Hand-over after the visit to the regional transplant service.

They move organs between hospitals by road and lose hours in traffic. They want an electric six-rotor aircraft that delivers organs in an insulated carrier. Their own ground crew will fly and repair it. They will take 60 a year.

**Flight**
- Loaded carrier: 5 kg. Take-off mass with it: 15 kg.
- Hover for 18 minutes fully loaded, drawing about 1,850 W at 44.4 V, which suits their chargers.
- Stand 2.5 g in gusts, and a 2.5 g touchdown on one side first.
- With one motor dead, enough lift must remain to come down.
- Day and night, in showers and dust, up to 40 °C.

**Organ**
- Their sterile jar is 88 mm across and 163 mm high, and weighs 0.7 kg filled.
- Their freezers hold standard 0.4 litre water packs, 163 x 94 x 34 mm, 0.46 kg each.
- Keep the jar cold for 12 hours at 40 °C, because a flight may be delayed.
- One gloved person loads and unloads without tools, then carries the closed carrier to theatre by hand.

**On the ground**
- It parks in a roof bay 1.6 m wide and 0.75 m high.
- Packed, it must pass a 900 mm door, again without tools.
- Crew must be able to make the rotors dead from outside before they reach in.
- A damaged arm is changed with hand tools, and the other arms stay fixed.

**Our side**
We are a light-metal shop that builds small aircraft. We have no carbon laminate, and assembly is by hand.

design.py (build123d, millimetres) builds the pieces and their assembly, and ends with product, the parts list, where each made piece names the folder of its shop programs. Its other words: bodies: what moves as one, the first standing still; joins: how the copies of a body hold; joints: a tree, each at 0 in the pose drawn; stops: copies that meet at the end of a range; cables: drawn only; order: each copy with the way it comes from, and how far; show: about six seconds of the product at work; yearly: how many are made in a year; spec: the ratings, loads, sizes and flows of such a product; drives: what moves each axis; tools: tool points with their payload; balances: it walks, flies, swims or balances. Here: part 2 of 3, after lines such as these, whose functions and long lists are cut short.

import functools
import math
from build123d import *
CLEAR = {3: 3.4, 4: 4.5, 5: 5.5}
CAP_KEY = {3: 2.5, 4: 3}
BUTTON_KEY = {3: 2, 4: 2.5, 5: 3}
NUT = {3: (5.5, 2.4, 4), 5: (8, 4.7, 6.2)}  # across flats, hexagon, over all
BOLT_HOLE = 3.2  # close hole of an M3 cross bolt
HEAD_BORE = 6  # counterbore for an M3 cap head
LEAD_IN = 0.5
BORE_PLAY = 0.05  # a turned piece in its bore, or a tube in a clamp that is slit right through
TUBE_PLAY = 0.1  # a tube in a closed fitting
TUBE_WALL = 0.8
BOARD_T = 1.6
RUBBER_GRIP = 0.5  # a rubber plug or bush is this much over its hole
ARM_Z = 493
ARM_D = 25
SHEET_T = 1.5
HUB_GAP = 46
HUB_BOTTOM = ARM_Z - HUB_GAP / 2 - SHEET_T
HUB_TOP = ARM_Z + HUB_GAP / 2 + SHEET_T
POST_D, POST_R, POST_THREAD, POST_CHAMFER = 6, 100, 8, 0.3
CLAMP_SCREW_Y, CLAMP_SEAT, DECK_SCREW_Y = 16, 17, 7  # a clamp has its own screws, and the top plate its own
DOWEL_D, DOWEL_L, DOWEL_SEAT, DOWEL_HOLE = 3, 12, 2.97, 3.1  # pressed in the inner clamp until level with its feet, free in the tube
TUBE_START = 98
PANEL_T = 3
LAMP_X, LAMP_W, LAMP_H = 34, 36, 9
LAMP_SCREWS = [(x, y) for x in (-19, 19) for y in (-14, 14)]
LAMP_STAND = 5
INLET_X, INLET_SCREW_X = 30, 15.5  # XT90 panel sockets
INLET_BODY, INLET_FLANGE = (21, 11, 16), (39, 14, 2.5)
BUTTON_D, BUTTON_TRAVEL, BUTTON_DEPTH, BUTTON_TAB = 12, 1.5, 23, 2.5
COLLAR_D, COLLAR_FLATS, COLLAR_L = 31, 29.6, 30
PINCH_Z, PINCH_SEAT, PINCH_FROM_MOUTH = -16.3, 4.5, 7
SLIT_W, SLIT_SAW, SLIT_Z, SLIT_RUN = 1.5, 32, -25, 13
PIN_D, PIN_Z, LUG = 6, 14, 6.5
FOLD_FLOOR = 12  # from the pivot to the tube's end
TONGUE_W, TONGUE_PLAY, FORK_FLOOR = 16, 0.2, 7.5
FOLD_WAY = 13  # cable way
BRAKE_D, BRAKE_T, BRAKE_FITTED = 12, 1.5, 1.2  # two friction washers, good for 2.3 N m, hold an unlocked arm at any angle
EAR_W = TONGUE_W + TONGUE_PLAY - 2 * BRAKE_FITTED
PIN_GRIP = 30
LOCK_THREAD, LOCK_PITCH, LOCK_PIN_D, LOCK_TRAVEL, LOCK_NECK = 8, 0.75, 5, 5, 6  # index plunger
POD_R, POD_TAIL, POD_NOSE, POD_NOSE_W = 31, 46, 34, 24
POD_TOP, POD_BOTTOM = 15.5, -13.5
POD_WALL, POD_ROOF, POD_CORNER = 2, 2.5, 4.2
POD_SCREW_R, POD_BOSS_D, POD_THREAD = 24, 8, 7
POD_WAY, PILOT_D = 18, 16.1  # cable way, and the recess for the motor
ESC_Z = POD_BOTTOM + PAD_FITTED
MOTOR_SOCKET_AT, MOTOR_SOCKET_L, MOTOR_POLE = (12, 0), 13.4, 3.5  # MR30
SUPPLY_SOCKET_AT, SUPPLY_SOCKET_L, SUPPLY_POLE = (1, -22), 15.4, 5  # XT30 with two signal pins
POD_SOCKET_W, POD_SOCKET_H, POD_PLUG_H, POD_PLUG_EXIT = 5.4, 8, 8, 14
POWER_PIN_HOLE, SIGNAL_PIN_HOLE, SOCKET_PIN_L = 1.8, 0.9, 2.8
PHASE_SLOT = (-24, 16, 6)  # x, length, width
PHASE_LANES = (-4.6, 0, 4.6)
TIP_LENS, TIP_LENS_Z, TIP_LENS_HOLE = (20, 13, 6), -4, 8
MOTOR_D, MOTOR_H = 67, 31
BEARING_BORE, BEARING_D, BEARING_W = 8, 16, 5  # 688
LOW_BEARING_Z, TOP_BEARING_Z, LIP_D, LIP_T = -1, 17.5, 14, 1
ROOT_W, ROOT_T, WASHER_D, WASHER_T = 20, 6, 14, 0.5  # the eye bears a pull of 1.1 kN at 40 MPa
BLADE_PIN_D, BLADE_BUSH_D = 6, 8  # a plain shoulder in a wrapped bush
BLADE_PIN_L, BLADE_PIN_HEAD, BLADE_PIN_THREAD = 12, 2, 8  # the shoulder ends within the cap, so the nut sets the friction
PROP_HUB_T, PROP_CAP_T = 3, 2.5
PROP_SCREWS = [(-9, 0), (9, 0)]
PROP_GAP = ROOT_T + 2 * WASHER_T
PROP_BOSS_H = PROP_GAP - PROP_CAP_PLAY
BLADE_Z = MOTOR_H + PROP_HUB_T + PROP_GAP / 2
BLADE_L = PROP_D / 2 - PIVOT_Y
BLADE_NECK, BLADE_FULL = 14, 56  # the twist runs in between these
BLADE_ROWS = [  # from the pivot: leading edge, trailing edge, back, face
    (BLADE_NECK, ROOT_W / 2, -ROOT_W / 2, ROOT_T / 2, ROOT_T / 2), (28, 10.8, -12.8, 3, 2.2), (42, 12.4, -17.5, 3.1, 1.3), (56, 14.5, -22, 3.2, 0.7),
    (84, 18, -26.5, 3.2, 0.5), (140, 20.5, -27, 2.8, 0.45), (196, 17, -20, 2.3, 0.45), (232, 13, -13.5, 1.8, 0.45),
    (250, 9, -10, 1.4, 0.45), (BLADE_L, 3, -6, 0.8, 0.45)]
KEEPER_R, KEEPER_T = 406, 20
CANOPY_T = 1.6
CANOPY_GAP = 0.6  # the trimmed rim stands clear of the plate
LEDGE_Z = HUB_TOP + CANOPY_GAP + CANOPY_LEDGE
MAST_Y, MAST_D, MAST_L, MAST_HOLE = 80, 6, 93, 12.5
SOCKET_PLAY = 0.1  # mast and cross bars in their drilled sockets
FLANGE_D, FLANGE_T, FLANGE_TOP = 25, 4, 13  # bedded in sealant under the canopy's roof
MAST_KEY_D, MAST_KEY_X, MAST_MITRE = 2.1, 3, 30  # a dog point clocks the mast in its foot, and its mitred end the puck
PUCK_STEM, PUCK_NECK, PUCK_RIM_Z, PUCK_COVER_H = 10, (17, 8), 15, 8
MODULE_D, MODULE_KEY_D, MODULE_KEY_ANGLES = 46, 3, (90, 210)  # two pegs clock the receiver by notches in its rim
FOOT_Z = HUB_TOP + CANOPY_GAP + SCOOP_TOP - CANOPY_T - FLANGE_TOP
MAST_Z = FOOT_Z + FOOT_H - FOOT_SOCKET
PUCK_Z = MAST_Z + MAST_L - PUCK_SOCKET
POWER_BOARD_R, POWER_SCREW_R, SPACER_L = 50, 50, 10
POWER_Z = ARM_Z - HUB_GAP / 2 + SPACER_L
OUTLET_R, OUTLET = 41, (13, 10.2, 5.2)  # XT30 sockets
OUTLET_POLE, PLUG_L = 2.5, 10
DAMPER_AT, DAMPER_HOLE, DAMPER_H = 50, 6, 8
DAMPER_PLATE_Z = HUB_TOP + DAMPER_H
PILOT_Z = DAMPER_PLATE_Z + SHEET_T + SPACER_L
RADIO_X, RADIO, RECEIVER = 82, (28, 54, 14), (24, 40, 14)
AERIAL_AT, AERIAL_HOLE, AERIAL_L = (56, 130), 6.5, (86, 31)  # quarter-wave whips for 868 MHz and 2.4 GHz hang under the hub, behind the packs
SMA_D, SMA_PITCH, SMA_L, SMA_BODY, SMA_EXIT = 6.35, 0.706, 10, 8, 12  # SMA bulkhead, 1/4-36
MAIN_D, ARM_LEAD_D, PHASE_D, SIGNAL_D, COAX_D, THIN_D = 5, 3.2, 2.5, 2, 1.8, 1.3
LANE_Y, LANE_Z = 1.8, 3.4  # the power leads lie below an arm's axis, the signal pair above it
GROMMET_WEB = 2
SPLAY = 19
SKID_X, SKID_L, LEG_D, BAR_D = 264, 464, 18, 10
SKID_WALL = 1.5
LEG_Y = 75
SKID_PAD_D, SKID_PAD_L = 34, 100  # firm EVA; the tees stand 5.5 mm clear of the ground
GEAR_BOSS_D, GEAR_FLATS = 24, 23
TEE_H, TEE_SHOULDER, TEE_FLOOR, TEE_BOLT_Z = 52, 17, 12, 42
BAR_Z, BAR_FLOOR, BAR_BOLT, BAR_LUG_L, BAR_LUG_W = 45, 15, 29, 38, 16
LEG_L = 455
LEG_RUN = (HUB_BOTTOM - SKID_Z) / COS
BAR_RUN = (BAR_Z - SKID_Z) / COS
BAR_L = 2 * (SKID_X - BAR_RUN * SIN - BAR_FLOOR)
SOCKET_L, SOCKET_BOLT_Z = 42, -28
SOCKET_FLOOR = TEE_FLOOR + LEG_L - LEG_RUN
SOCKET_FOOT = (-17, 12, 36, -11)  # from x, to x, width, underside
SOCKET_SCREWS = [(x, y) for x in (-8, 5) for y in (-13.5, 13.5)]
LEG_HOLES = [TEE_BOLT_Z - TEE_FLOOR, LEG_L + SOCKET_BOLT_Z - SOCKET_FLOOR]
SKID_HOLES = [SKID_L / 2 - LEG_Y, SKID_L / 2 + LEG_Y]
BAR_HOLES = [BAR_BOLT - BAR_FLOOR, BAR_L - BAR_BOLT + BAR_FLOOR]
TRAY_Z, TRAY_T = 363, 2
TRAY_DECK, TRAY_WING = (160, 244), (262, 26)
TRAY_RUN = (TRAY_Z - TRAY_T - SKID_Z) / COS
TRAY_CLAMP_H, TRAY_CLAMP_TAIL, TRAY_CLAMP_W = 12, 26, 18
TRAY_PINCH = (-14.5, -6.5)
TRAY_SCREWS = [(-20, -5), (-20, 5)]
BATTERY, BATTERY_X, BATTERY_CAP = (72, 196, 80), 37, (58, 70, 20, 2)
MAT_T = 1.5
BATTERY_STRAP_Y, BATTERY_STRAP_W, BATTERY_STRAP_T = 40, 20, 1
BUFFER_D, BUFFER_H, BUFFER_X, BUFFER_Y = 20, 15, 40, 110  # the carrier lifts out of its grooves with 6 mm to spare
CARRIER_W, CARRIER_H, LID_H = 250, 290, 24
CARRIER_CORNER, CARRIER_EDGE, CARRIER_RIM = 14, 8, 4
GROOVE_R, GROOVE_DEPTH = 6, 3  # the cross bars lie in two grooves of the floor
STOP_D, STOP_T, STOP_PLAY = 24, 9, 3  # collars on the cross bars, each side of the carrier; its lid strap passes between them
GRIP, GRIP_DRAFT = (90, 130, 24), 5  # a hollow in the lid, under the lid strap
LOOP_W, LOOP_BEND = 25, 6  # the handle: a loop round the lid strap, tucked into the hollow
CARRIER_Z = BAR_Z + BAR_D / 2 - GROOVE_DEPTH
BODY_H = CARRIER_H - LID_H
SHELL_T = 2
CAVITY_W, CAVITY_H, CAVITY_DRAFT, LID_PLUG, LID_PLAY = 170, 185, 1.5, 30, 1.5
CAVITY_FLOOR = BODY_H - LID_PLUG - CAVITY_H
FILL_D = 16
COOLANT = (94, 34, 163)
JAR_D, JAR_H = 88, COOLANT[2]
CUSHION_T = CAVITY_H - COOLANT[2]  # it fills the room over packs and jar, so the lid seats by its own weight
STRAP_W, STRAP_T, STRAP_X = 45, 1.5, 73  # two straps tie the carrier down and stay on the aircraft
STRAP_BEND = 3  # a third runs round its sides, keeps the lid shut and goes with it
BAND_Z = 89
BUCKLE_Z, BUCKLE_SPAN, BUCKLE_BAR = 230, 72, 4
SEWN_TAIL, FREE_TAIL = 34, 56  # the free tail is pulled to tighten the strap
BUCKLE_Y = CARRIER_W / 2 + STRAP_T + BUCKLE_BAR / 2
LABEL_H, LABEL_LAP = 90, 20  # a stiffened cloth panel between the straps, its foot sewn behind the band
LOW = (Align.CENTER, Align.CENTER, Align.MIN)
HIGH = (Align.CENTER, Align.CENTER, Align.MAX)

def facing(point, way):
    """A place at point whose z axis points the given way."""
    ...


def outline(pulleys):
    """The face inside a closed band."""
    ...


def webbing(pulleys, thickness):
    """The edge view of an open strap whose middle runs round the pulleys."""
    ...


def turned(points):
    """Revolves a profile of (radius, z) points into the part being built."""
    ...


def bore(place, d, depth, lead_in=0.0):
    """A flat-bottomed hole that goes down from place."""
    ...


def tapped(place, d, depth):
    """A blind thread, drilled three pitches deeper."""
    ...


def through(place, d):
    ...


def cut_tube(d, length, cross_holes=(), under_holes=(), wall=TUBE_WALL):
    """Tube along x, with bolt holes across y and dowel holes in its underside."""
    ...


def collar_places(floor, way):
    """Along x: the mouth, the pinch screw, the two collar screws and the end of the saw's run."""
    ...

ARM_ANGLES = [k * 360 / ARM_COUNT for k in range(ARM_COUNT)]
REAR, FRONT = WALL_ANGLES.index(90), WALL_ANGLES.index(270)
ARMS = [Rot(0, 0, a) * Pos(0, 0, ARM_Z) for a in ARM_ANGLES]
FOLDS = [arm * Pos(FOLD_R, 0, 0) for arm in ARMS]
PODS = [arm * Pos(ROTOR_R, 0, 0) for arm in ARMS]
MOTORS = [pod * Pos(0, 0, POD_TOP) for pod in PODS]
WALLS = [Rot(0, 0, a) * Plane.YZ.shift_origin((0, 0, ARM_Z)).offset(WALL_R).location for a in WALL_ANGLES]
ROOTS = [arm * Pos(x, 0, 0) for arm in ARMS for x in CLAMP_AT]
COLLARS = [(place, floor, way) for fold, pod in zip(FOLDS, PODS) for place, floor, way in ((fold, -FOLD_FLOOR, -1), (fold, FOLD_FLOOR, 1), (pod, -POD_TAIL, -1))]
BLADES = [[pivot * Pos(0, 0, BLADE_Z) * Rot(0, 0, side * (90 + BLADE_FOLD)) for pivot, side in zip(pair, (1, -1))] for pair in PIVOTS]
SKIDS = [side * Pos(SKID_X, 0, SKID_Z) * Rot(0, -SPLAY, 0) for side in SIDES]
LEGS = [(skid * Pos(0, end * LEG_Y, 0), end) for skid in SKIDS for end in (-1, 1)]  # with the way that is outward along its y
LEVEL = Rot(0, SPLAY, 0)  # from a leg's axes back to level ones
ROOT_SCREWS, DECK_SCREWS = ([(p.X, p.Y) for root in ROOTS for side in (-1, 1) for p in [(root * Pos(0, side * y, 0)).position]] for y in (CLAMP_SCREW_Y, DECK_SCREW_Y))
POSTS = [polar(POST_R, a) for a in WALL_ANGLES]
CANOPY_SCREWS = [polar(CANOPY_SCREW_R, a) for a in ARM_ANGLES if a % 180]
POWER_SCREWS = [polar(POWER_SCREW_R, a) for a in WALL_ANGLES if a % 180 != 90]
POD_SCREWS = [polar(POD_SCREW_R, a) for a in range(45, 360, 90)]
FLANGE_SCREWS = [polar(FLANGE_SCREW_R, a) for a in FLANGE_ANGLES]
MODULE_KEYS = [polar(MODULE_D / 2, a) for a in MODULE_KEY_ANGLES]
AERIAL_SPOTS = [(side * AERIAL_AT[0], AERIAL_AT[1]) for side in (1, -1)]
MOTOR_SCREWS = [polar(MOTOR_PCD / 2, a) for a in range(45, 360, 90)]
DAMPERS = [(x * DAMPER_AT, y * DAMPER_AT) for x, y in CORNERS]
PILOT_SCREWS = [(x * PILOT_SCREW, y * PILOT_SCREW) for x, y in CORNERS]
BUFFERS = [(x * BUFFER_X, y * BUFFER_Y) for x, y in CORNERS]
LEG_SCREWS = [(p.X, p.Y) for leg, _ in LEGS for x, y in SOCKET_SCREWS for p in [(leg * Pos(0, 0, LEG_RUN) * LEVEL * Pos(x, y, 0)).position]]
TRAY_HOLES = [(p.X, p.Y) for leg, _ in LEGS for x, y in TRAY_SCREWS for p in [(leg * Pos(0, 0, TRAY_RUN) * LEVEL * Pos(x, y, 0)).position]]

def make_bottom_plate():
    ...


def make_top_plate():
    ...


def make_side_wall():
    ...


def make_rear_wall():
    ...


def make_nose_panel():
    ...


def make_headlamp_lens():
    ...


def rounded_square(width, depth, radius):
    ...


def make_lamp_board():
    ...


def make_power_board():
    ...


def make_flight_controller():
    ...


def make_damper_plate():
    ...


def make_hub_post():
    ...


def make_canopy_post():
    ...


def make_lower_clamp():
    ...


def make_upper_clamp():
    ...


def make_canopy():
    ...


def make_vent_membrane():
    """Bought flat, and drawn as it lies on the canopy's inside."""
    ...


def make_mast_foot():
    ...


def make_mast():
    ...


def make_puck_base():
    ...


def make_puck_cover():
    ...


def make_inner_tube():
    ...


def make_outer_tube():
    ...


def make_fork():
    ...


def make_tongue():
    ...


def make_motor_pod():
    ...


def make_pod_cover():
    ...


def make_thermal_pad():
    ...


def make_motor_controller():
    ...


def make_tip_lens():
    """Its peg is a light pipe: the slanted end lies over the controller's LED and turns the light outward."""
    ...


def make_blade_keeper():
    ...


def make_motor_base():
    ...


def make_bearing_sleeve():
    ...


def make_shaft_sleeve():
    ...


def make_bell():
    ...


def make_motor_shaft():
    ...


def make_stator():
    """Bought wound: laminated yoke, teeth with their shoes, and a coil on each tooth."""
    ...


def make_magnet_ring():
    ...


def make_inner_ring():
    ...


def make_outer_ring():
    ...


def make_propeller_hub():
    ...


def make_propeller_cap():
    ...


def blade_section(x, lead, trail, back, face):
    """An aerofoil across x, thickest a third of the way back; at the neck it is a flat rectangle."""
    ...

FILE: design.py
def blade_stations(count=26):
    """The rows at even steps, read off fair curves through the given ones."""
    curves = [Edge.make_spline([(row[0], row[k]) for row in BLADE_ROWS], parameters=[row[0] for row in BLADE_ROWS]).geom_adaptor() for k in range(1, 5)]
    steps = [BLADE_NECK + (BLADE_L - BLADE_NECK) * k / (count - 1) for k in range(count)]
    return [(x, *(curve.Value(x).Y() for curve in curves)) for x in steps]


@functools.cache
def make_anticlockwise_blade():
    with BuildPart() as blade:
        add(Solid.make_loft([blade_section(*row) for row in blade_stations()]))
        with BuildSketch():
            Circle(ROOT_W / 2)
            Rectangle(BLADE_NECK, ROOT_W, align=(Align.MIN, Align.CENTER))
            Circle(BLADE_BUSH_D / 2, mode=Mode.SUBTRACT)
        extrude(amount=ROOT_T / 2, both=True)
    return blade.part


def make_clockwise_blade():
    with BuildPart() as blade:
        add(mirror(make_anticlockwise_blade(), Plane.XZ, mode=Mode.PRIVATE))
    return blade.part


# Landing gear; z of a fitting runs up the leg, and x outward

def make_leg():
    return cut_tube(LEG_D, LEG_L, LEG_HOLES)


def make_skid():
    return cut_tube(LEG_D, SKID_L, SKID_HOLES, wall=SKID_WALL)


def make_cross_bar():
    return cut_tube(BAR_D, BAR_L, BAR_HOLES)


def make_skid_pad():
    with BuildPart() as pad:
        Cylinder(SKID_PAD_D / 2, SKID_PAD_L, align=HIGH)
        bore(Pos(), LEG_D, SKID_PAD_L)
    return pad.part


def gear_boss():
    with BuildSketch() as boss:
        Circle(GEAR_BOSS_D / 2)
        Rectangle(GEAR_FLATS, GEAR_FLATS, mode=Mode.INTERSECT)
    return boss.sketch


BAR_AXIS = Pos(0, 0, BAR_RUN) * LEVEL  # in a tee: the cross bar leaves along its -x


def make_tee():
    half = GEAR_FLATS / 2
    with BuildPart() as tee:
        with BuildSketch() as plan:
            add(gear_boss())
            Rectangle(2 * BAR_LUG_L, BAR_LUG_W, align=(Align.MAX, Align.CENTER))
            fillet([v for v in plan.vertices() if abs(abs(v.Y) - BAR_LUG_W / 2) < 0.01 and v.X > -GEAR_BOSS_D], 6.2)
        extrude(amount=TEE_H)
        with Locations((0, 0, TEE_SHOULDER)):
            Box(GEAR_FLATS, GEAR_FLATS, TEE_SHOULDER + half, align=HIGH)
        with BuildSketch(Plane.XZ) as side:
            add(outline([(0, 0, half), (half - 1, -3, 1), (half, TEE_H, 0), (-half, TEE_H, 0), (1 - half, -3, 1)]))
            with Locations(Pos(0, BAR_RUN) * Rot(0, 0, -SPLAY) * Pos(0, -BAR_LUG_W / 2)):
                Rectangle(BAR_LUG_L, 2 * BAR_LUG_W, align=(Align.MAX, Align.MIN))
            fillet(side.vertices().filter_by_position(Axis.X, -half - 0.01, -half + 0.01).filter_by_position(Axis.Y, TEE_SHOULDER, BAR_RUN), 4.2)
        extrude(amount=half, both=True, mode=Mode.INTERSECT)
        bore(Pos(0, 0, TEE_H), LEG_D + TUBE_PLAY, TEE_H - TEE_FLOOR, LEAD_IN)
        bore(facing((0, half, 0), (0, 1, 0)), LEG_D + TUBE_PLAY, GEAR_FLATS, LEAD_IN)
        bore(BAR_AXIS * facing((-BAR_LUG_L, 0, 0), (-1, 0, 0)), BAR_D + SOCKET_PLAY, BAR_LUG_L - BAR_FLOOR)
        for place in (facing((0, 0, TEE_BOLT_Z), (0, 1, 0)), facing((0, 0, 0), (1, 0, 0)), BAR_AXIS * facing((-BAR_BOLT, 0, 0), (0, 1, 0))):
            through(place, BOLT_HOLE)
    return tee.part


def make_leg_socket():
    start, end, width, under = SOCKET_FOOT
    with BuildPart() as socket:
        with BuildSketch(Plane.XY.offset(under)), Locations(((start + end) / 2, 0)):
            RectangleRounded(end - start, width, 4)
        extrude(amount=-2 * under)
        extrude(Pos(0, 0, under) * gear_boss(), -SOCKET_L - under)
        split(bisect_by=Plane(LEVEL), keep=Keep.BOTTOM)
        bore(facing((0, 0, -SOCKET_L), (0, 0, -1)), LEG_D + TUBE_PLAY, SOCKET_L + SOCKET_FLOOR, LEAD_IN)
        through(facing((0, 0, SOCKET_BOLT_Z), (0, 1, 0)), BOLT_HOLE)
        for x, y in SOCKET_SCREWS:
            through(LEVEL * Pos(x, y), 3)
    return socket.part


def make_tray_clamp():
    with BuildPart() as clamp:
        with BuildSketch(Plane.XY.offset(-TRAY_CLAMP_H)) as plan:
            Circle(GEAR_FLATS / 2)
            Rectangle(TRAY_CLAMP_TAIL, TRAY_CLAMP_W, align=(Align.MAX, Align.CENTER))
            fillet(plan.vertices().group_by(Axis.X)[1], 6.2)
            Circle((LEG_D + BORE_PLAY) / 2, mode=Mode.SUBTRACT)
            Rectangle(TRAY_CLAMP_TAIL, SLIT_W, align=(Align.MAX, Align.CENTER), mode=Mode.SUBTRACT)
        extrude(amount=2 * TRAY_CLAMP_H)
        split(bisect_by=Plane(LEVEL), keep=Keep.BOTTOM)
        through(facing((TRAY_PINCH[0], 0, TRAY_PINCH[1]), (0, 1, 0)), CLEAR[3])
        for x, y in TRAY_SCREWS:
            tapped(LEVEL * Pos(x, y), 3, POD_THREAD)
    return clamp.part


def make_tray():
    strap_x = BATTERY_X + BATTERY[0] / 2 + BATTERY_STRAP_T / 2
    with BuildPart() as tray:
        with BuildSketch() as face:
            Rectangle(*TRAY_DECK)
            with Locations((0, -LEG_Y), (0, LEG_Y)):
                Rectangle(*TRAY_WING)
            fillet(face.vertices(), 6)
            with GridLocations(2 * BATTERY_X, 2 * BATTERY_STRAP_Y / 2, 2, 3):
                RectangleRounded(52, 28, 6, mode=Mode.SUBTRACT)
            with GridLocations(2 * strap_x, 2 * BATTERY_STRAP_Y, 2, 2):
                SlotOverall(BATTERY_STRAP_W + 4, 3, rotation=90, mode=Mode.SUBTRACT)
            with Locations(*TRAY_HOLES):
                Circle(CLEAR[3] / 2, mode=Mode.SUBTRACT)
            with Locations(*BUFFERS):
                Circle(CLEAR[5] / 2, mode=Mode.SUBTRACT)
        extrude(amount=TRAY_T)
    return tray.part


def make_battery_mat():
    with BuildPart() as mat:
        extrude(rounded_square(2 * BATTERY_X + BATTERY[0] - 1, BATTERY[1] + 2, 2), MAT_T)
    return mat.part


# Carrier

def drafted_block(width, z0, z1, corner, draft=0.0):
    """A square block, width across at z0, that widens upward by the draft."""
    with BuildPart() as block:
        with BuildSketch(Plane.XY.offset(z0)):
            RectangleRounded(width, width, corner)
        extrude(amount=z1 - z0, taper=-draft)
    return block.part


def cavity_width(z):
    return CAVITY_W + 2 * (z - CAVITY_FLOOR) * math.tan(math.radians(CAVITY_DRAFT))


def strap_channel(inset):
    """In y and z: it sinks the lid strap flush in a face at z = 0."""
    half = STRAP_W / 2 + 1
    with BuildSketch() as channel:
        Polygon((-half - 4 * STRAP_T, -STRAP_T), (half + 4 * STRAP_T, -STRAP_T), (half, STRAP_T), (-half, STRAP_T), align=None)
        if inset:
            offset(amount=inset, kind=Kind.INTERSECTION)
    return channel.sketch


def body_form(inset=0.0):
    with BuildPart() as body:
        add(drafted_block(CARRIER_W - 2 * inset, inset, BODY_H - inset, CARRIER_CORNER - inset))
        fillet(body.faces().sort_by(Axis.Z)[0].edges(), CARRIER_EDGE - inset)
        floor = CAVITY_FLOOR - inset
        add(drafted_block(cavity_width(floor) + 2 * inset, floor, BODY_H, 10 + inset, CAVITY_DRAFT), mode=Mode.SUBTRACT)
        fillet(body.faces().filter_by(Plane.XY).sort_by(Axis.Z)[1].edges(), 4 + inset)
        fillet(body.faces().sort_by(Axis.Z)[-1].edges(), CARRIER_RIM - inset)
        with BuildSketch(Plane.YZ) as grooves:
            with Locations((0, inset)):
                Rectangle(2 * (LEG_Y + 3 * GROOVE_R), 2 * GROOVE_R + 2 * inset, align=(Align.CENTER, Align.MAX))
            with Locations((-LEG_Y, GROOVE_DEPTH - GROOVE_R), (LEG_Y, GROOVE_DEPTH - GROOVE_R)):
                Circle(GROOVE_R + inset)
            fillet([v for v in grooves.vertices() if abs(v.Y - inset) < 0.01 and abs(v.X) < LEG_Y + 2 * GROOVE_R], GROOVE_R - inset)
            add(strap_channel(inset))
        extrude(amount=CARRIER_W, both=True, mode=Mode.SUBTRACT)
    return body.part


def lid_form(inset=0.0):
    with BuildPart() as lid:
        add(drafted_block(CARRIER_W - 2 * inset, inset, LID_H - inset, CARRIER_CORNER - inset))
        fillet(lid.faces().sort_by(Axis.Z)[-1].edges(), CARRIER_EDGE - inset)
        fillet(lid.faces().sort_by(Axis.Z)[0].edges(), CARRIER_RIM - inset)
        foot = inset - LID_PLUG
        add(drafted_block(cavity_width(BODY_H + foot) - 2 * (LID_PLAY + inset), foot, LID_H / 2, 14 - inset, CAVITY_DRAFT))
        fillet(lid.faces().filter_by(Plane.XY).sort_by(Axis.Z)[1].inner_wires()[0].edges(), SHELL_T + inset)
        fillet(lid.faces().sort_by(Axis.Z)[0].edges(), 6 - inset)
        with BuildSketch(Plane.XY.offset(LID_H)):
            RectangleRounded(GRIP[0] + 2 * inset, GRIP[1] + 2 * inset, 20 + inset)
        extrude(amount=-GRIP[2] - inset, taper=GRIP_DRAFT, mode=Mode.SUBTRACT)
        fillet(min(lid.faces().filter_by(Plane.XY), key=lambda face: face.area).edges(), CARRIER_EDGE + inset)
        fillet(lid.faces().sort_by(Axis.Z)[-1].inner_wires()[0].edges(), CARRIER_RIM - inset)
        with BuildSketch(Plane.YZ), Locations(Pos(0, LID_H) * Rot(0, 0, 180)):
            add(strap_channel(inset))
        extrude(amount=CARRIER_W, both=True, mode=Mode.SUBTRACT)
    return lid.part


def double_wall(form, fill_z):
    """A closed shell, with the hole that the foam is poured through."""
    with BuildPart() as shell:
        add(form())
        add(form(SHELL_T), mode=Mode.SUBTRACT)
        bore(facing((0, 0, fill_z), (0, 0, -1)), FILL_D, 2 * SHELL_T)
    return shell.part


def make_carrier_body():
    return double_wall(body_form, STRAP_T)


def make_carrier_lid():
    return double_wall(lid_form, -LID_PLUG)


def make_body_insulation():
    return body_form(SHELL_T)


def make_lid_insulation():
    return lid_form(SHELL_T)


def make_cushion():
    with BuildPart() as cushion:
        extrude(rounded_square(cavity_width(CAVITY_FLOOR + COOLANT[2]), cavity_width(CAVITY_FLOOR + COOLANT[2]), 16), CUSHION_T)
    return cushion.part


def buckled(pulleys):
    """A strap that starts at its buckle's upper bar, runs round the pulleys and ends at the lower bar."""
    loop, upper, lower = (BUCKLE_BAR + STRAP_T) / 2, BUCKLE_Z + BUCKLE_SPAN / 2, BUCKLE_Z - BUCKLE_SPAN / 2
    return [(BUCKLE_Y + loop, upper + SEWN_TAIL, 0), (BUCKLE_Y, upper, -loop), *pulleys, (BUCKLE_Y, lower, -loop), (BUCKLE_Y + loop, lower - FREE_TAIL, 0)]


def strap_path():
    """The aircraft's tie-down, in y and z: over the lid, down the front, under both cross bars and up the back, lying on the band."""
    edge, corner = CARRIER_W / 2 - CARRIER_EDGE, CARRIER_EDGE + STRAP_T / 2
    top, low = CARRIER_Z + CARRIER_H - CARRIER_EDGE, CARRIER_Z + CARRIER_EDGE
    bar, bend = (BAR_D + STRAP_T) / 2, STRAP_BEND + STRAP_T / 2
    front, back = (CARRIER_W / 2 + layers * STRAP_T - STRAP_BEND for layers in (2, 1))
    return buckled([(edge, top, corner), (-edge, top, corner), (-front, BAND_Z + STRAP_W, bend), (-front, BAND_Z, bend), (-edge, low, corner),
                    (-LEG_Y, BAR_Z, bar), (LEG_Y, BAR_Z, bar), (edge, low, corner), (back, BAND_Z, bend), (back, BAND_Z + STRAP_W, bend)])


def lid_strap_path():
    """The carrier's own strap, in x and z: round body and lid in their channels."""
    edge, bend = CARRIER_W / 2 - STRAP_BEND, STRAP_BEND + STRAP_T / 2
    top, low = CARRIER_Z + CARRIER_H - STRAP_T - STRAP_BEND, CARRIER_Z + STRAP_T + STRAP_BEND
    return buckled([(edge, top, bend), (-edge, top, bend), (-edge, low, bend), (edge, low, bend)])


def carry_loop_path():
    """The handle, in y and z: round the lid strap, its slack tucked into the hollow on both sides; its ends meet under that strap."""
    lid, bend = CARRIER_Z + CARRIER_H, STRAP_BEND + STRAP_T / 2
    under, far = lid - 1.5 * STRAP_T, GRIP[1] / 2 - 2 * LOOP_BEND
    right = [(STRAP_W / 4, under - bend, -bend), (far, lid - GRIP[2] + LOOP_BEND + 4, LOOP_BEND), (far, lid - 1.5 * LOOP_BEND, LOOP_BEND),
             (STRAP_W / 2, lid + STRAP_T / 2 - bend, bend)]
    return [(STRAP_T / 2, under, 0), *right, *[(-y, z, r) for y, z, r in reversed(right)], (-STRAP_T / 2, under, 0)]


def band_path():
    """In x and y: all round the carrier, over label and lid strap; its ends meet on that strap."""
    centre, corner = CARRIER_W / 2 - CARRIER_CORNER, CARRIER_CORNER + STRAP_T / 2
    side = centre + STRAP_T
    corners = [(-side, -side, corner), (side, -side, corner), (side, centre, corner), (-side, centre, corner)]
    return [(-side - corner, -STRAP_T / 2, 0), *corners, (-side - corner, STRAP_T / 2, 0)]


def make_carrier_strap():
    with BuildPart() as strap:
        extrude(webbing(strap_path(), STRAP_T), STRAP_W, dir=(0, 0, 1))
    return strap.part


def make_lid_strap():
    with BuildPart() as strap:
        extrude(webbing(lid_strap_path(), STRAP_T), STRAP_W, dir=(0, 0, 1))
    return strap.part


def make_carry_loop():
    with BuildPart() as loop:
        extrude(webbing(carry_loop_path(), STRAP_T), LOOP_W, dir=(0, 0, 1))
    return loop.part


def make_carrier_band():
    with BuildPart() as band:
        extrude(webbing(band_path(), STRAP_T), STRAP_W, dir=(0, 0, 1))
    return band.part


def make_label():
    with BuildPart() as label:
        extrude(rounded_square(2 * STRAP_X - STRAP_W - 1, LABEL_H + LABEL_LAP, 2), STRAP_T)
    return label.part


# Bought pieces

def key_socket(top, across, depth):
    with BuildSketch(Plane.XY.offset(top)) as hexagon:
        RegularPolygon(across / 2, 6, major_radius=False)
    extrude(hexagon.sketch, -depth, mode=Mode.SUBTRACT)


def shank(d, length):
    tip = 0.12 * d
    return [(0, -length), (d / 2 - tip, -length), (d / 2, tip - length), (d / 2, 0)]


@functools.cache
def make_cap_screw(d, length):
    head = (1.5 * d + 1) / 2
    with BuildPart() as screw:
        turned([*shank(d, length), (head, 0), (head, 0.9 * d), (head - 0.1 * d, d), (0, d)])
        key_socket(d, CAP_KEY[d], 0.55 * d)
    return screw.part


@functools.cache
def make_button_screw(d, length):
    head, high = 0.95 * d, 0.55 * d
    with BuildPart() as screw:
        with BuildSketch(Plane.XZ):
            with BuildLine():
                Polyline((0.42 * d, high), (0, high), *shank(d, length), (head, 0), (head, 0.15 * high))
                RadiusArc((head, 0.15 * high), (0.42 * d, high), -d)
            make_face()
        revolve(axis=Axis.Z)
        key_socket(high, BUTTON_KEY[d], 0.35 * d)
    return screw.part


@functools.cache
def make_lock_nut(d):
    across, hexagon, high = NUT[d]
    with BuildPart() as nut:
        with BuildSketch():
            RegularPolygon(across / 2, 6, major_radius=False)
        extrude(amount=hexagon)
        with Locations((0, 0, hexagon)):
            Cone(0.47 * across, 0.4 * across, high - hexagon, align=LOW)
        through(Pos(), d)
    return nut.part


@functools.cache
def make_washer(hole, outside, thickness):
    with BuildPart() as washer:
        Cylinder(outside / 2, thickness, align=LOW)
        through(Pos(), hole)
    return washer.part


def make_set_screw():
    """ISO 4028, with a dog point."""
    with BuildPart() as screw:
        turned([(0, -4), (1, -4), (1, -3), (1.5, -3), (1.5, 0), (0, 0)])
        key_socket(0, 1.5, 1.2)
    return screw.part


def make_dowel():
    with BuildPart() as dowel:
        Cylinder(DOWEL_D / 2, DOWEL_L, align=LOW)
        chamfer(dowel.edges().filter_by(GeomType.CIRCLE), 0.3)
    return dowel.part


def make_fold_screw():
    """ISO 7379; the shoulder ends at z = 0."""
    with BuildPart() as screw:
        turned([(0, -9.5), (2, -9.5), (2.5, -9), (2.5, -2.4), (1.93, -2.4), (1.93, 0), (PIN_D / 2, 0), (PIN_D / 2, PIN_GRIP),
                (5, PIN_GRIP), (5, PIN_GRIP + 4.1), (4.6, PIN_GRIP + 4.5), (0, PIN_GRIP + 4.5)])
        key_socket(PIN_GRIP + 4.5, 3, 2.4)
    return screw.part


def make_blade_screw():
    """A low-head shoulder screw; the head bears on z = 0."""
    pin, end = (BLADE_PIN_D - 0.02) / 2, -BLADE_PIN_L - BLADE_PIN_THREAD
    with BuildPart() as screw:
        turned([(0, end), (2, end), (2.5, end + 0.5), (2.5, -BLADE_PIN_L), (pin, -BLADE_PIN_L), (pin, 0), (5, 0), (5, BLADE_PIN_HEAD - 0.4), (4.6, BLADE_PIN_HEAD), (0, BLADE_PIN_HEAD)])
        key_socket(BLADE_PIN_HEAD, 3, 2)
    return screw.part


def make_blade_bush():
    with BuildPart() as bush:
        Cylinder(BLADE_BUSH_D / 2, ROOT_T, align=LOW)
        chamfer(bush.edges().filter_by(GeomType.CIRCLE), 0.3)
        through(Pos(), BLADE_PIN_D)
    return bush.part


def make_stop_collar():
    """A slit clamping collar along z, with its screw."""
    screw = (BAR_D + STOP_D) / 4
    with BuildPart() as collar:
        Cylinder(STOP_D / 2, STOP_T)
        chamfer(collar.edges().filter_by(GeomType.CIRCLE), LEAD_IN)
        through(Pos(), BAR_D)
        Box(SLIT_W, STOP_D, STOP_T, align=(Align.CENTER, Align.MAX, Align.CENTER), mode=Mode.SUBTRACT)
        bore(facing((4, -screw, 0), (-1, 0, 0)), HEAD_BORE, STOP_D)
        with Locations(facing((4, -screw, 0), (1, 0, 0))):
            add(make_cap_screw(3, 10))
    return collar.part


def make_lock_body():
    """The threaded body of an index plunger; its hexagon seats on z = 0."""
    with BuildPart() as body:
        with BuildSketch():
            RegularPolygon(5, 6, major_radius=False)
        extrude(amount=4)
        turned([*shank(LOCK_THREAD, LOCK_NECK), (4.5, 0), (4.5, 11), (0, 11)])
        through(Pos(), LOCK_PIN_D + 0.04)
    return body.part


def make_lock_pin():
    """The plunger's sprung pin with its knob."""
    with BuildPart() as pin:
        turned([*shank(LOCK_PIN_D, LOCK_NECK + LOCK_TRAVEL), (LOCK_PIN_D / 2, 11), (4.6, 11), (4.6, 5), (6, 5), (6, 9), (8, 11.5), (8, 14), (6, 15), (0, 15)])
    return pin.part


def make_damper():
    """A rubber ball with a groove at each end for a plate."""
    neck, lip = DAMPER_HOLE / 2, DAMPER_HOLE / 2 + 1.2
    low, top = -SHEET_T, DAMPER_H + SHEET_T
    with BuildPart() as damper:
        turned([(1.5, low - 1.5), (neck, low - 1.5), (lip, low), (neck, low), (neck, 0), (lip + 0.5, 0), (lip + 2, DAMPER_H / 3), (lip + 2, 2 * DAMPER_H / 3),
                (lip + 0.5, DAMPER_H), (neck, DAMPER_H), (neck, top), (lip, top), (neck, top + 1.5), (1.5, top + 1.5)])
    return damper.part


def make_outlet():
    with BuildPart() as outlet:
        Box(*OUTLET, align=(Align.MIN, Align.CENTER, Align.MIN))
        with Locations((OUTLET[0], 0, OUTLET[2] / 2)):
            Box(12, OUTLET[1] - 1.6, OUTLET[2] - 1.6, mode=Mode.SUBTRACT)
    return outlet.part


def make_arm_plug():
    with BuildPart() as plug:
        Box(PLUG_L, *OUTLET[1:], align=(Align.MIN, Align.CENTER, Align.MIN))
        with Locations((0, 0, OUTLET[2] / 2)):
            Box(12, OUTLET[1] - 1.6, OUTLET[2] - 1.6)
    return plug.part


def make_pod_socket(length, power_pins, signal_pins=()):
    """An upright board socket, its poles in a row along y."""
    with BuildPart() as socket:
        extrude(rounded_square(POD_SOCKET_W, length, 1), POD_SOCKET_H)
        extrude(Pos(0, 0, POD_SOCKET_H) * rounded_square(POD_SOCKET_W - 1.6, length - 1.6, 1), 2 - POD_SOCKET_H, mode=Mode.SUBTRACT)
        for pins, hole in ((power_pins, POWER_PIN_HOLE), (signal_pins, SIGNAL_PIN_HOLE)):
            for pin in pins:
                with Locations(pin):
                    Cylinder(hole / 2 - 0.1, SOCKET_PIN_L, align=HIGH)
    return socket.part


def make_motor_socket():
    return make_pod_socket(MOTOR_SOCKET_L, [(0, k * MOTOR_POLE) for k in (-1, 0, 1)])


def make_supply_socket():
    return make_pod_socket(SUPPLY_SOCKET_L, [(0, 0), (0, SUPPLY_POLE)], [(x, -SUPPLY_POLE) for x in (-1, 1)])


def make_pod_plug(length):
    """Its leads leave sideways, toward -x."""
    with BuildPart() as plug:
        extrude(rounded_square(POD_SOCKET_W, length, 1), POD_PLUG_H)
        extrude(rounded_square(POD_SOCKET_W - 1.6, length - 1.6, 1), 2 - POD_SOCKET_H)
    return plug.part


def make_battery_inlet():
    with BuildPart() as inlet:
        extrude(rounded_square(*INLET_FLANGE[:2], 4), INLET_FLANGE[2])
        extrude(rounded_square(*INLET_BODY[:2], 2), -INLET_BODY[2])
        extrude(Pos(0, 0, INLET_FLANGE[2]) * rounded_square(INLET_BODY[0] - 2, INLET_BODY[1] - 2, 2), -10, mode=Mode.SUBTRACT)
        for x in (-INLET_SCREW_X, INLET_SCREW_X):
            through(Pos(x, 0), BOLT_HOLE)
    return inlet.part


def make_battery_plug():
    with BuildPart() as plug:
        extrude(rounded_square(*INLET_BODY[:2], 2), INLET_BODY[2])
        extrude(rounded_square(INLET_BODY[0] - 2, INLET_BODY[1] - 2, 2), -10)
    return plug.part


def make_safety_button():
    with BuildPart() as button:
        turned([(0, -18), (5, -18), (5, -12), (BUTTON_D / 2, -12), (BUTTON_D / 2, 0), (7, 0), (7, 0.7), (6.2, 1.5), (4.55, 1.5), (4.55, -1 - BUTTON_TRAVEL), (0, -1 - BUTTON_TRAVEL)])
        with Locations((-BUTTON_TAB, 0, -18), (BUTTON_TAB, 0, -18)):
            Box(0.5, 2.2, BUTTON_DEPTH - 18, align=HIGH)
    return button.part


def make_button_cap():
    with BuildPart() as cap:
        turned([(0, -1), (4.5, -1), (4.5, 1.5), (4.2, 1.8), (0, 1.8)])
    return cap.part


def make_button_nut():
    with BuildPart() as nut:
        with BuildSketch():
            RegularPolygon(7, 6, major_radius=False)
            Circle(BUTTON_D / 2, mode=Mode.SUBTRACT)
        extrude(amount=-3)
    return nut.part


def make_radio(size):
    with BuildPart() as radio:
        extrude(rounded_square(*size[:2], 3), size[2])
    return radio.part


def make_aerial_socket():
    """A right-angle bulkhead that stands on z = 0; its lead leaves along x."""
    with BuildPart() as socket:
        Box(SMA_BODY, SMA_BODY, SMA_BODY, align=LOW)
        Cylinder(SMA_D / 2, SMA_L, align=HIGH)
        with Locations(facing((0, 0, SMA_BODY / 2), (1, 0, 0))):
            Cylinder(COAX_D, SMA_EXIT, align=LOW)
    return socket.part


def make_aerial_nut():
    with BuildPart() as nut:
        with BuildSketch():
            RegularPolygon(SMA_BODY / 2, 6, major_radius=False)
            Circle(SMA_D / 2, mode=Mode.SUBTRACT)
        extrude(amount=-2)
    return nut.part


def make_aerial(length):
    """A whip that hangs from the socket's end at z = 0."""
    with BuildPart() as aerial:
        turned([(0, -length), (2, -length), (2.5, 0.5 - length), (3.5, -12), (4.5, -8), (4.5, 5), (SMA_D / 2, 5), (SMA_D / 2, 0), (0, 0)])
    return aerial.part


def make_satellite_receiver():
    with BuildPart() as module:
        Cylinder(MODULE_D / 2, 1.2, align=LOW)
        for key in MODULE_KEYS:
            through(Pos(*key), MODULE_KEY_D + 0.3)
        Box(25, 25, 5.2, align=LOW)  # ceramic patch aerial
    return module.part


def make_battery():
    with BuildPart() as battery:
        Box(*BATTERY, align=LOW)
        fillet(battery.edges(), 3)
    return battery.part


def make_battery_cap():
    with BuildPart() as cap:
        extrude(rounded_square(*BATTERY_CAP[:3]), BATTERY_CAP[3])
        chamfer(cap.faces().sort_by(Axis.Z)[-1].edges(), 1)
    return cap.part


def make_battery_strap():
    width, height = 2 * BATTERY_X + BATTERY[0], BATTERY[2] + MAT_T + TRAY_T
    with BuildPart() as strap:
        with BuildSketch(Plane.XZ), Locations((0, height / 2)):
            RectangleRounded(width + 2 * BATTERY_STRAP_T, height + 2 * BATTERY_STRAP_T, 2 + BATTERY_STRAP_T)
            RectangleRounded(width, height, 2, mode=Mode.SUBTRACT)
        extrude(amount=BATTERY_STRAP_W / 2, both=True)
    return strap.part


def make_buffer_nut():
    with BuildPart() as nut:
        turned([(0, -8.5), (4, -8.5), (4, -2), (BUFFER_D / 2, -2), (BUFFER_D / 2, 0), (2.5, 0), (2.5, -7), (0, -7)])
    return nut.part


def make_buffer():
    with BuildPart() as buffer:
        turned([(0, -BUFFER_H), (BUFFER_D / 2 - 2, -BUFFER_H), (BUFFER_D / 2, 2 - BUFFER_H), (BUFFER_D / 2, -2), (4, -2), (4, -8.5), (0, -8.5)])
    return buffer.part


def make_skid_plug():
    inside = (LEG_D + RUBBER_GRIP) / 2 - SKID_WALL
    with BuildPart() as plug:
        turned([(inside - 2, -11), (inside - 0.6, -11), (inside, -10), (inside, 0), (LEG_D / 2, 0), (LEG_D / 2, 2), (LEG_D / 2 - 1, 3), (0, 3), (0, 0), (inside - 2, 0)])
    return plug.part


def make_fill_plug():
    with BuildPart() as plug:
        rim = (FILL_D + RUBBER_GRIP) / 2
        turned([(0, 0), (rim, 0), (rim, SHELL_T - LEAD_IN), (rim - LEAD_IN, SHELL_T), (0, SHELL_T)])
    return plug.part


def make_cable_bush(hole, length, grip=RUBBER_GRIP):
    """Lines a cable way; its flange bears on z = 0."""
    inside, outside = hole / 2 - 0.8, (hole + grip) / 2
    with BuildPart() as bush:
        turned([(inside, -length), (outside - LEAD_IN, -length), (outside, LEAD_IN - length), (outside, 0), (outside + 1.2, 0), (outside + 1.2, 1), (inside, 1)])
    return bush.part


def make_arm_grommet(hole, length):
    """A bush with a web that grips an arm's three leads; its x is upward."""
    with BuildPart() as grommet:
        add(make_cable_bush(hole, length))
        with BuildSketch(Plane.XY.offset(1)):
            Circle(hole / 2)
            with Locations((-LANE_Z, -LANE_Y), (-LANE_Z, LANE_Y)):
                Circle(ARM_LEAD_D / 2, mode=Mode.SUBTRACT)
            with Locations((LANE_Z, 0)):
                Circle(SIGNAL_D / 2, mode=Mode.SUBTRACT)
        extrude(amount=-GROMMET_WEB)
    return grommet.part


def make_phase_grommet():
    """Closes the slot in a pod's roof round the phase leads; its flange bears on z = 0."""
    with BuildPart() as grommet:
        for spare, height in ((RUBBER_GRIP, POD_ROOF), (2, -1)):
            with BuildSketch():
                SlotOverall(PHASE_SLOT[1] + spare, PHASE_SLOT[2] + spare, rotation=90)
            extrude(amount=height)
        for y in PHASE_LANES:
            through(Pos(0, y), PHASE_D)
    return grommet.part

def buckle_end(length):
    """The open frame and the bar that a strap runs round, at the +x end."""
    with BuildPart() as end:
        with BuildSketch(Plane.XY.offset(CARRIER_W / 2 - BUCKLE_Y)):
            with Locations((BUCKLE_SPAN / 2 + 3 - length / 2, 0)):
                RectangleRounded(length, STRAP_W + 9, 3)
            with Locations((BUCKLE_SPAN / 2, 0)):
                Rectangle(12, STRAP_W + 2, mode=Mode.SUBTRACT)
        extrude(amount=9)
        with Locations(facing((BUCKLE_SPAN / 2, 0, 0), (0, 1, 0))):
            Cylinder(BUCKLE_BAR / 2, STRAP_W + 4)
    return end.part


def make_buckle_socket():
    with BuildPart() as socket:
        add(buckle_end(BUCKLE_SPAN - 16))
        with Locations((0, 0, 1)):
            Box(40, STRAP_W, 5.6, mode=Mode.SUBTRACT)
        with Locations((4, STRAP_W / 2 + 9), (4, -STRAP_W / 2 - 9)):
            Cylinder(12, 12, mode=Mode.SUBTRACT)
    return socket.part


def make_buckle_plug():
    with BuildPart() as plug:
        add(buckle_end(22))
        with Locations((BUCKLE_SPAN / 2 + 1, 0, BUCKLE_BAR / 2 + STRAP_T)):  # the ladder lock's lip holds the tail down
            Box(6, STRAP_W + 9, 2, align=(Align.MIN, Align.CENTER, Align.MIN))
        with Locations((BUCKLE_SPAN / 2 - 19, 0, 1)), GridLocations(1, STRAP_W / 2 - 3, 1, 3):
            Box(32, 5.6, 5.4, align=(Align.MAX, Align.CENTER, Align.CENTER))
    return plug.part


def make_coolant_pack():
    with BuildPart() as pack:
        Box(*COOLANT, align=LOW)
        fillet(pack.edges(), 6)
    return pack.part


def make_organ_jar():
    with BuildPart() as jar:
        turned([(0, 0), (JAR_D / 2 - 5, 0), (JAR_D / 2 - 2, 3), (JAR_D / 2 - 2, JAR_H - 18), (JAR_D / 2, JAR_H - 18), (JAR_D / 2, JAR_H), (0, JAR_H)])
    return jar.part


UP, DOWN = (0, 0, 1), (0, 0, -1)
FLOOR_Z, DECK_Z = HUB_BOTTOM + SHEET_T, HUB_TOP - SHEET_T
CARRIER = Pos(0, 0, CARRIER_Z)
LID = CARRIER * Pos(0, 0, BODY_H)
ROOF = Pos(0, MAST_Y, FOOT_Z + FLANGE_TOP + CANOPY_T)
LAMP_BACK = SHEET_T - PANEL_T - LAMP_STAND - BOARD_T
BATTERY_Z = TRAY_Z + MAT_T
ON_X = Plane.YZ.location  # turns a flat piece so that its z lies along x
UP_LEG = Rot(0, -90, 0)  # turns a tube so that it lies along z, and a grommet so that its flange faces the hub


def across(place, x, z, width, way=1):
    """The places of a bolt and its nut through a fitting of that width, the head on the side given by way."""
    return place * facing((x, way * width / 2, z), (0, way, 0)), place * facing((x, -way * width / 2, z), (0, -way, 0))


COLLAR_SCREWS = [screw for place, floor, way in COLLARS for screw in across(place, collar_places(floor, way)[2], 0, COLLAR_FLATS)]
GEAR_BOLTS = [pair for leg, end in LEGS for pair in (across(leg * Rot(0, 0, -90), 0, 0, GEAR_FLATS), across(leg, 0, TEE_BOLT_Z, GEAR_FLATS, end), across(leg, 0, LEG_RUN + SOCKET_BOLT_Z, GEAR_FLATS, end))]
BAR_BOLTS = [across(leg * BAR_AXIS, -BAR_BOLT, 0, BAR_LUG_W, end) for leg, end in LEGS]
TRAY_BOLTS = [across(leg, TRAY_PINCH[0], TRAY_RUN + TRAY_PINCH[1], TRAY_CLAMP_W, end) for leg, end in LEGS]
LOCKS = [fold * facing((0, COLLAR_FLATS / 2, PIN_Z), (0, 1, 0)) for fold in FOLDS]
SKID_ENDS = [skid * facing((0, end * SKID_L / 2, 0), (0, end, 0)) for skid in SKIDS for end in (-1, 1)]
INLET_SCREWS = [x + dx for x in (-INLET_X, INLET_X) for dx in (-INLET_SCREW_X, INLET_SCREW_X)]
OUTLETS = [Rot(0, 0, a) * Pos(OUTLET_R, 0, POWER_Z + BOARD_T) for a in ARM_ANGLES]
BUCKLES = [Rot(0, 0, a) * Plane((x, BUCKLE_Y, BUCKLE_Z), x_dir=UP, z_dir=(0, 1, 0)).location for x, a in ((-STRAP_X, 0), (STRAP_X, 0), (0, -90))]
STOPS = [Pos(side * (CARRIER_W / 2 + STOP_PLAY + STOP_T / 2), y, BAR_Z) * ON_X for side in (1, -1) for y in (-LEG_Y, LEG_Y)]
ESC_TOP = ESC_Z + BOARD_T
MOTOR_SOCKETS = [pod * Pos(*MOTOR_SOCKET_AT, ESC_TOP) for pod in PODS]
SUPPLY_SOCKETS = [pod * Pos(*SUPPLY_SOCKET_AT, ESC_TOP) * Rot(0, 0, -90) for pod in PODS]
AERIALS = [Pos(x, y, FLOOR_Z) * Rot(0, 0, a) for (x, y), a in zip(AERIAL_SPOTS, (-30, 210))]


def copies(piece, places):
    return [place * piece for place in places]


def at_height(points, z, way=UP):
    return [facing((x, y, z), way) for x, y in points]


if __name__ == "__main__":
    assembly = Compound(children=[
        *copies(make_skid(), [skid * Pos(0, -SKID_L / 2, 0) * Rot(0, 0, 90) for skid in SKIDS]),  # Skid
        *copies(make_skid_pad(), SKID_ENDS),  # Skid pad
        *copies(make_skid_plug(), SKID_ENDS),  # Skid plug
        *copies(make_tee(), [leg for leg, _ in LEGS]),  # Tee
        *copies(make_cross_bar(), [Pos(-BAR_L / 2, y, BAR_Z) for y in (-LEG_Y, LEG_Y)]),  # Cross bar
        *copies(make_stop_collar(), STOPS),  # Stop collar
        *copies(make_leg(), [leg * Pos(0, 0, TEE_FLOOR) * UP_LEG for leg, _ in LEGS]),  # Leg
        *copies(make_leg_socket(), [leg * Pos(0, 0, LEG_RUN) for leg, _ in LEGS]),  # Leg socket
        *copies(make_tray_clamp(), [leg * Pos(0, 0, TRAY_RUN) for leg, _ in LEGS]),  # Tray clamp
        *copies(make_button_screw(3, 30), [bolt for bolt, _ in GEAR_BOLTS]),  # Gear bolt
        *copies(make_lock_nut(3), [nut for _, nut in GEAR_BOLTS]),  # Gear nut
        *copies(make_button_screw(3, 22), [bolt for bolt, _ in BAR_BOLTS]),  # Bar bolt
        *copies(make_lock_nut(3), [nut for _, nut in BAR_BOLTS]),  # Bar nut
        *copies(make_cap_screw(3, 25), [bolt for bolt, _ in TRAY_BOLTS]),  # Tray clamp bolt
        *copies(make_lock_nut(3), [nut for _, nut in TRAY_BOLTS]),  # Tray clamp nut
        Pos(0, 0, TRAY_Z - TRAY_T) * make_tray(),  # Tray-1
        *copies(make_button_screw(3, 8), at_height(TRAY_HOLES, TRAY_Z)),  # Tray screw
        Pos(0, 0, TRAY_Z) * make_battery_mat(),  # Battery mat-1
        *copies(make_buffer(), at_height(BUFFERS, TRAY_Z - TRAY_T)),  # Buffer
        *copies(make_buffer_nut(), at_height(BUFFERS, TRAY_Z - TRAY_T)),  # Buffer nut
        *copies(make_button_screw(5, 8), at_height(BUFFERS, TRAY_Z)),  # Buffer screw

        Pos(0, 0, HUB_BOTTOM) * make_bottom_plate(),  # Bottom plate-1
        *copies(make_button_screw(3, 8), at_height(LEG_SCREWS, FLOOR_Z)),  # Socket screw
        *copies(make_lower_clamp(), ROOTS),  # Lower clamp
        *copies(make_dowel(), [root * Pos(0, 0, -HUB_GAP / 2) for root in ROOTS[::2]]),  # Dowel
        *copies(make_upper_clamp(), [root * Rot(180, 0, 0) for root in ROOTS]),  # Upper clamp
        *copies(make_hub_post(), at_height(POSTS, FLOOR_Z)),  # Hub post
        *copies(make_button_screw(3, 8), at_height(ROOT_SCREWS + POSTS, HUB_BOTTOM, DOWN)),  # Bottom screw
        *copies(make_side_wall(), [wall for k, wall in enumerate(WALLS) if k not in (FRONT, REAR)]),  # Side wall
        WALLS[FRONT] * make_nose_panel(),  # Nose panel-1
        *copies(make_headlamp_lens(), [WALLS[FRONT] * Pos(x, 0, SHEET_T) for x in (-LAMP_X, LAMP_X)]),  # Headlamp lens
        WALLS[FRONT] * Pos(0, 0, LAMP_BACK) * make_lamp_board(),  # Lamp board-1
        *copies(make_button_screw(3, 16), [WALLS[FRONT] * p for p in at_height(LAMP_SCREWS, SHEET_T)]),  # Lamp screw
        *copies(make_lock_nut(3), [WALLS[FRONT] * p for p in at_height(LAMP_SCREWS, LAMP_BACK, DOWN)]),  # Lamp nut
        WALLS[REAR] * make_rear_wall(),  # Rear wall-1
        *copies(make_battery_inlet(), [WALLS[REAR] * Pos(x, 0, SHEET_T) for x in (-INLET_X, INLET_X)]),  # Battery inlet
        *copies(make_button_screw(3, 10), [WALLS[REAR] * Pos(x, 0, SHEET_T + INLET_FLANGE[2]) for x in INLET_SCREWS]),  # Inlet screw
        *copies(make_lock_nut(3), [WALLS[REAR] * facing((x, 0, 0), DOWN) for x in INLET_SCREWS]),  # Inlet nut
        WALLS[REAR] * Pos(0, 0, SHEET_T) * make_safety_button(),  # Safety button-1
        WALLS[REAR] * Pos(0, 0, SHEET_T) * make_button_cap(),  # Button cap-1
        WALLS[REAR] * make_button_nut(),  # Button nut-1
        *copies(make_washer(3, POST_D, SPACER_L), at_height(POWER_SCREWS, FLOOR_Z) + at_height(PILOT_SCREWS, PILOT_Z - SPACER_L)),  # Spacer
        *copies(make_button_screw(3, 6), at_height(POWER_SCREWS, HUB_BOTTOM, DOWN) + at_height(PILOT_SCREWS, DAMPER_PLATE_Z, DOWN)),  # Spacer screw
        *copies(make_button_screw(3, 6), at_height(POWER_SCREWS, POWER_Z + BOARD_T) + at_height(PILOT_SCREWS, PILOT_Z + BOARD_T)),  # Board screw
        Pos(0, 0, POWER_Z) * make_power_board(),  # Power board-1
        *copies(make_outlet(), OUTLETS),  # Outlet
        *copies(make_arm_plug(), [outlet * Pos(OUTLET[0], 0, 0) for outlet in OUTLETS]),  # Arm plug
        Pos(0, 0, DECK_Z) * make_top_plate(),  # Top plate-1
        *copies(make_cap_screw(3, 25), at_height(ROOT_SCREWS, ARM_Z + CLAMP_SEAT)),  # Root screw
        *copies(make_button_screw(3, 8), at_height(DECK_SCREWS + POSTS, HUB_TOP)),  # Top screw
        *copies(make_damper(), at_height(DAMPERS, HUB_TOP)),  # Damper
        Pos(0, 0, DAMPER_PLATE_Z) * make_damper_plate(),  # Damper plate-1
        Pos(0, 0, PILOT_Z) * make_flight_controller(),  # Flight controller-1
        Pos(RADIO_X, 0, HUB_TOP) * make_radio(RADIO),  # Telemetry radio-1
        Pos(-RADIO_X, 0, HUB_TOP) * make_radio(RECEIVER),  # Control receiver-1
        *copies(make_aerial_socket(), AERIALS),  # Aerial socket
        *copies(make_aerial_nut(), [aerial * Pos(0, 0, -SHEET_T) for aerial in AERIALS]),  # Aerial nut
        AERIALS[0] * Pos(0, 0, -SMA_L) * make_aerial(AERIAL_L[0]),  # Telemetry aerial-1
        AERIALS[1] * Pos(0, 0, -SMA_L) * make_aerial(AERIAL_L[1]),  # Control aerial-1
        *copies(make_canopy_post(), at_height(CANOPY_SCREWS, HUB_TOP)),  # Canopy post
        *copies(make_button_screw(3, 8), at_height(CANOPY_SCREWS, DECK_Z, DOWN)),  # Post screw
        Pos(0, 0, HUB_TOP + CANOPY_GAP) * make_canopy(),  # Canopy-1
        Pos(0, 0, HUB_TOP + CANOPY_GAP) * make_vent_membrane(),  # Vent membrane-1
        *copies(make_washer(3.2, 7, 0.5), at_height(CANOPY_SCREWS, LEDGE_Z)),  # Canopy washer
        *copies(make_button_screw(3, 8), at_height(CANOPY_SCREWS, LEDGE_Z + 0.5)),  # Canopy screw
        Pos(0, MAST_Y, FOOT_Z) * make_mast_foot(),  # Mast foot-1
        *copies(make_washer(3.2, 7, 0.5), [ROOF * Pos(x, y) for x, y in FLANGE_SCREWS]),  # Foot washer
        *copies(make_button_screw(3, 6), [ROOF * Pos(x, y, 0.5) for x, y in FLANGE_SCREWS]),  # Foot screw
        Pos(0, MAST_Y, MAST_Z) * UP_LEG * make_mast(),  # Mast-1
        facing((0, MAST_Y + MAST_D / 2 + 3, MAST_Z + MAST_KEY_X), (0, 1, 0)) * make_set_screw(),  # Mast screw-1
        Pos(0, MAST_Y, PUCK_Z) * make_puck_base(),  # Puck base-1
        Pos(0, MAST_Y, PUCK_Z + PUCK_RIM_Z) * make_satellite_receiver(),  # Satellite receiver-1
        Pos(0, MAST_Y, PUCK_Z + PUCK_RIM_Z) * make_puck_cover(),  # Puck cover-1

        *copies(make_inner_tube(), [arm * Pos(TUBE_START, 0, 0) for arm in ARMS]),  # Inner tube
        *copies(make_cable_bush(ARM_D - 2 * TUBE_WALL, 3.5), [arm * Pos(TUBE_START, 0, 0) * UP_LEG for arm in ARMS]),  # Root bush
        *copies(make_fork(), FOLDS),  # Fork
        *copies(make_tongue(), FOLDS),  # Tongue
        *copies(make_arm_grommet(FOLD_WAY, FOLD_FLOOR - FORK_FLOOR), [fold * Pos(-FOLD_FLOOR, 0, 0) * UP_LEG for fold in FOLDS]),  # Fork bush
        *copies(make_cable_bush(FOLD_WAY, FOLD_FLOOR - LUG, BORE_PLAY), [fold * facing((FOLD_FLOOR, 0, 0), (1, 0, 0)) for fold in FOLDS]),  # Tongue bush
        *copies(make_washer(PIN_D + 0.2, BRAKE_D, BRAKE_T), [washer for fold in FOLDS for washer in across(fold, 0, -PIN_Z, EAR_W)]),  # Friction washer
        *copies(make_fold_screw(), [fold * facing((0, COLLAR_FLATS / 2 - PIN_GRIP, -PIN_Z), (0, 1, 0)) for fold in FOLDS]),  # Fold screw
        *copies(make_lock_nut(5), [fold * facing((0, COLLAR_FLATS / 2 - PIN_GRIP, -PIN_Z), (0, -1, 0)) for fold in FOLDS]),  # Fold nut
        *copies(make_lock_pin(), LOCKS),  # Lock pin
        *copies(make_lock_body(), LOCKS),  # Lock body
        *copies(make_outer_tube(), [fold * Pos(FOLD_FLOOR, 0, 0) for fold in FOLDS]),  # Outer tube
        *copies(make_cap_screw(3, 12), [place * facing((collar_places(floor, way)[1], PINCH_SEAT, PINCH_Z), (0, 1, 0)) for place, floor, way in COLLARS]),  # Pinch screw
        *copies(make_button_screw(3, 4), COLLAR_SCREWS),  # Collar screw
        *copies(make_blade_keeper(), [arm * Pos(KEEPER_R, 0, 0) * ON_X for arm in ARMS]),  # Blade keeper
        *copies(make_motor_pod(), PODS),  # Motor pod
        *copies(make_arm_grommet(POD_WAY, 3.5), [pod * Pos(-POD_TAIL, 0, 0) * UP_LEG for pod in PODS]),  # Pod bush
        *copies(make_phase_grommet(), [motor * Pos(PHASE_SLOT[0], 0, -POD_ROOF) for motor in MOTORS]),  # Phase grommet
        *copies(make_tip_lens(), [pod * Pos(POD_NOSE, 0, TIP_LENS_Z) * ON_X for pod in PODS]),  # Tip lens
        *copies(make_motor_controller(), [pod * Pos(0, 0, ESC_Z) for pod in PODS]),  # Motor controller
        *copies(make_motor_socket(), MOTOR_SOCKETS),  # Motor socket
        *copies(make_pod_plug(MOTOR_SOCKET_L), [socket * Pos(0, 0, POD_SOCKET_H) for socket in MOTOR_SOCKETS]),  # Motor plug
        *copies(make_supply_socket(), SUPPLY_SOCKETS),  # Supply socket
        *copies(make_pod_plug(SUPPLY_SOCKET_L), [socket * Pos(0, 0, POD_SOCKET_H) for socket in SUPPLY_SOCKETS]),  # Supply plug
        *copies(make_thermal_pad(), [pod * Pos(0, 0, POD_BOTTOM) for pod in PODS]),  # Thermal pad
        *copies(make_pod_cover(), [pod * Pos(0, 0, POD_BOTTOM - SHEET_T) for pod in PODS]),  # Pod cover
        *copies(make_button_screw(3, 10), [pod * p for pod in PODS for p in at_height(POD_SCREWS, POD_BOTTOM - SHEET_T, DOWN)]),  # Cover screw

        *copies(make_motor_base(), MOTORS),  # Motor base
        *copies(make_button_screw(4, 8), [motor * p for motor in MOTORS for p in at_height(MOTOR_SCREWS, -POD_ROOF, DOWN)]),  # Motor screw
        *copies(make_stator(), MOTORS),  # Stator
        *copies(make_outer_ring(), [motor * Pos(0, 0, z) for motor in MOTORS for z in (TOP_BEARING_Z, LOW_BEARING_Z)]),  # Bearing outer ring
        *copies(make_inner_ring(), [motor * Pos(0, 0, z) for motor in MOTORS for z in (TOP_BEARING_Z, LOW_BEARING_Z)]),  # Bearing inner ring
        *copies(make_bearing_sleeve(), [motor * Pos(0, 0, LOW_BEARING_Z + BEARING_W) for motor in MOTORS]),  # Bearing sleeve
        *copies(make_shaft_sleeve(), [motor * Pos(0, 0, LOW_BEARING_Z + BEARING_W) for motor in MOTORS]),  # Shaft sleeve
        *copies(make_motor_shaft(), MOTORS),  # Motor shaft
        *copies(make_bell(), MOTORS),  # Bell
        *copies(make_magnet_ring(), MOTORS),  # Magnet ring
        *copies(make_washer(5.3, 10, 1), [motor * Pos(0, 0, LOW_BEARING_Z - 1) for motor in MOTORS]),  # Shaft washer
        *copies(make_button_screw(5, 10), [motor * facing((0, 0, LOW_BEARING_Z - 1), DOWN) for motor in MOTORS]),  # Shaft screw
        *copies(make_propeller_hub(), [motor * Pos(0, 0, MOTOR_H) for motor in MOTORS]),  # Propeller hub
        *copies(make_propeller_cap(), [motor * Pos(0, 0, BLADE_Z + PROP_GAP / 2) for motor in MOTORS]),  # Propeller cap
        *copies(make_cap_screw(3, 14), [motor * Pos(x, y, MOTOR_H + PROP_HUB_T + PROP_BOSS_H) for motor in MOTORS for x, y in PROP_SCREWS]),  # Propeller screw
        *copies(make_anticlockwise_blade(), [blade for pair in BLADES[0::2] for blade in pair]),  # Anticlockwise blade
        *copies(make_clockwise_blade(), [blade for pair in BLADES[1::2] for blade in pair]),  # Clockwise blade
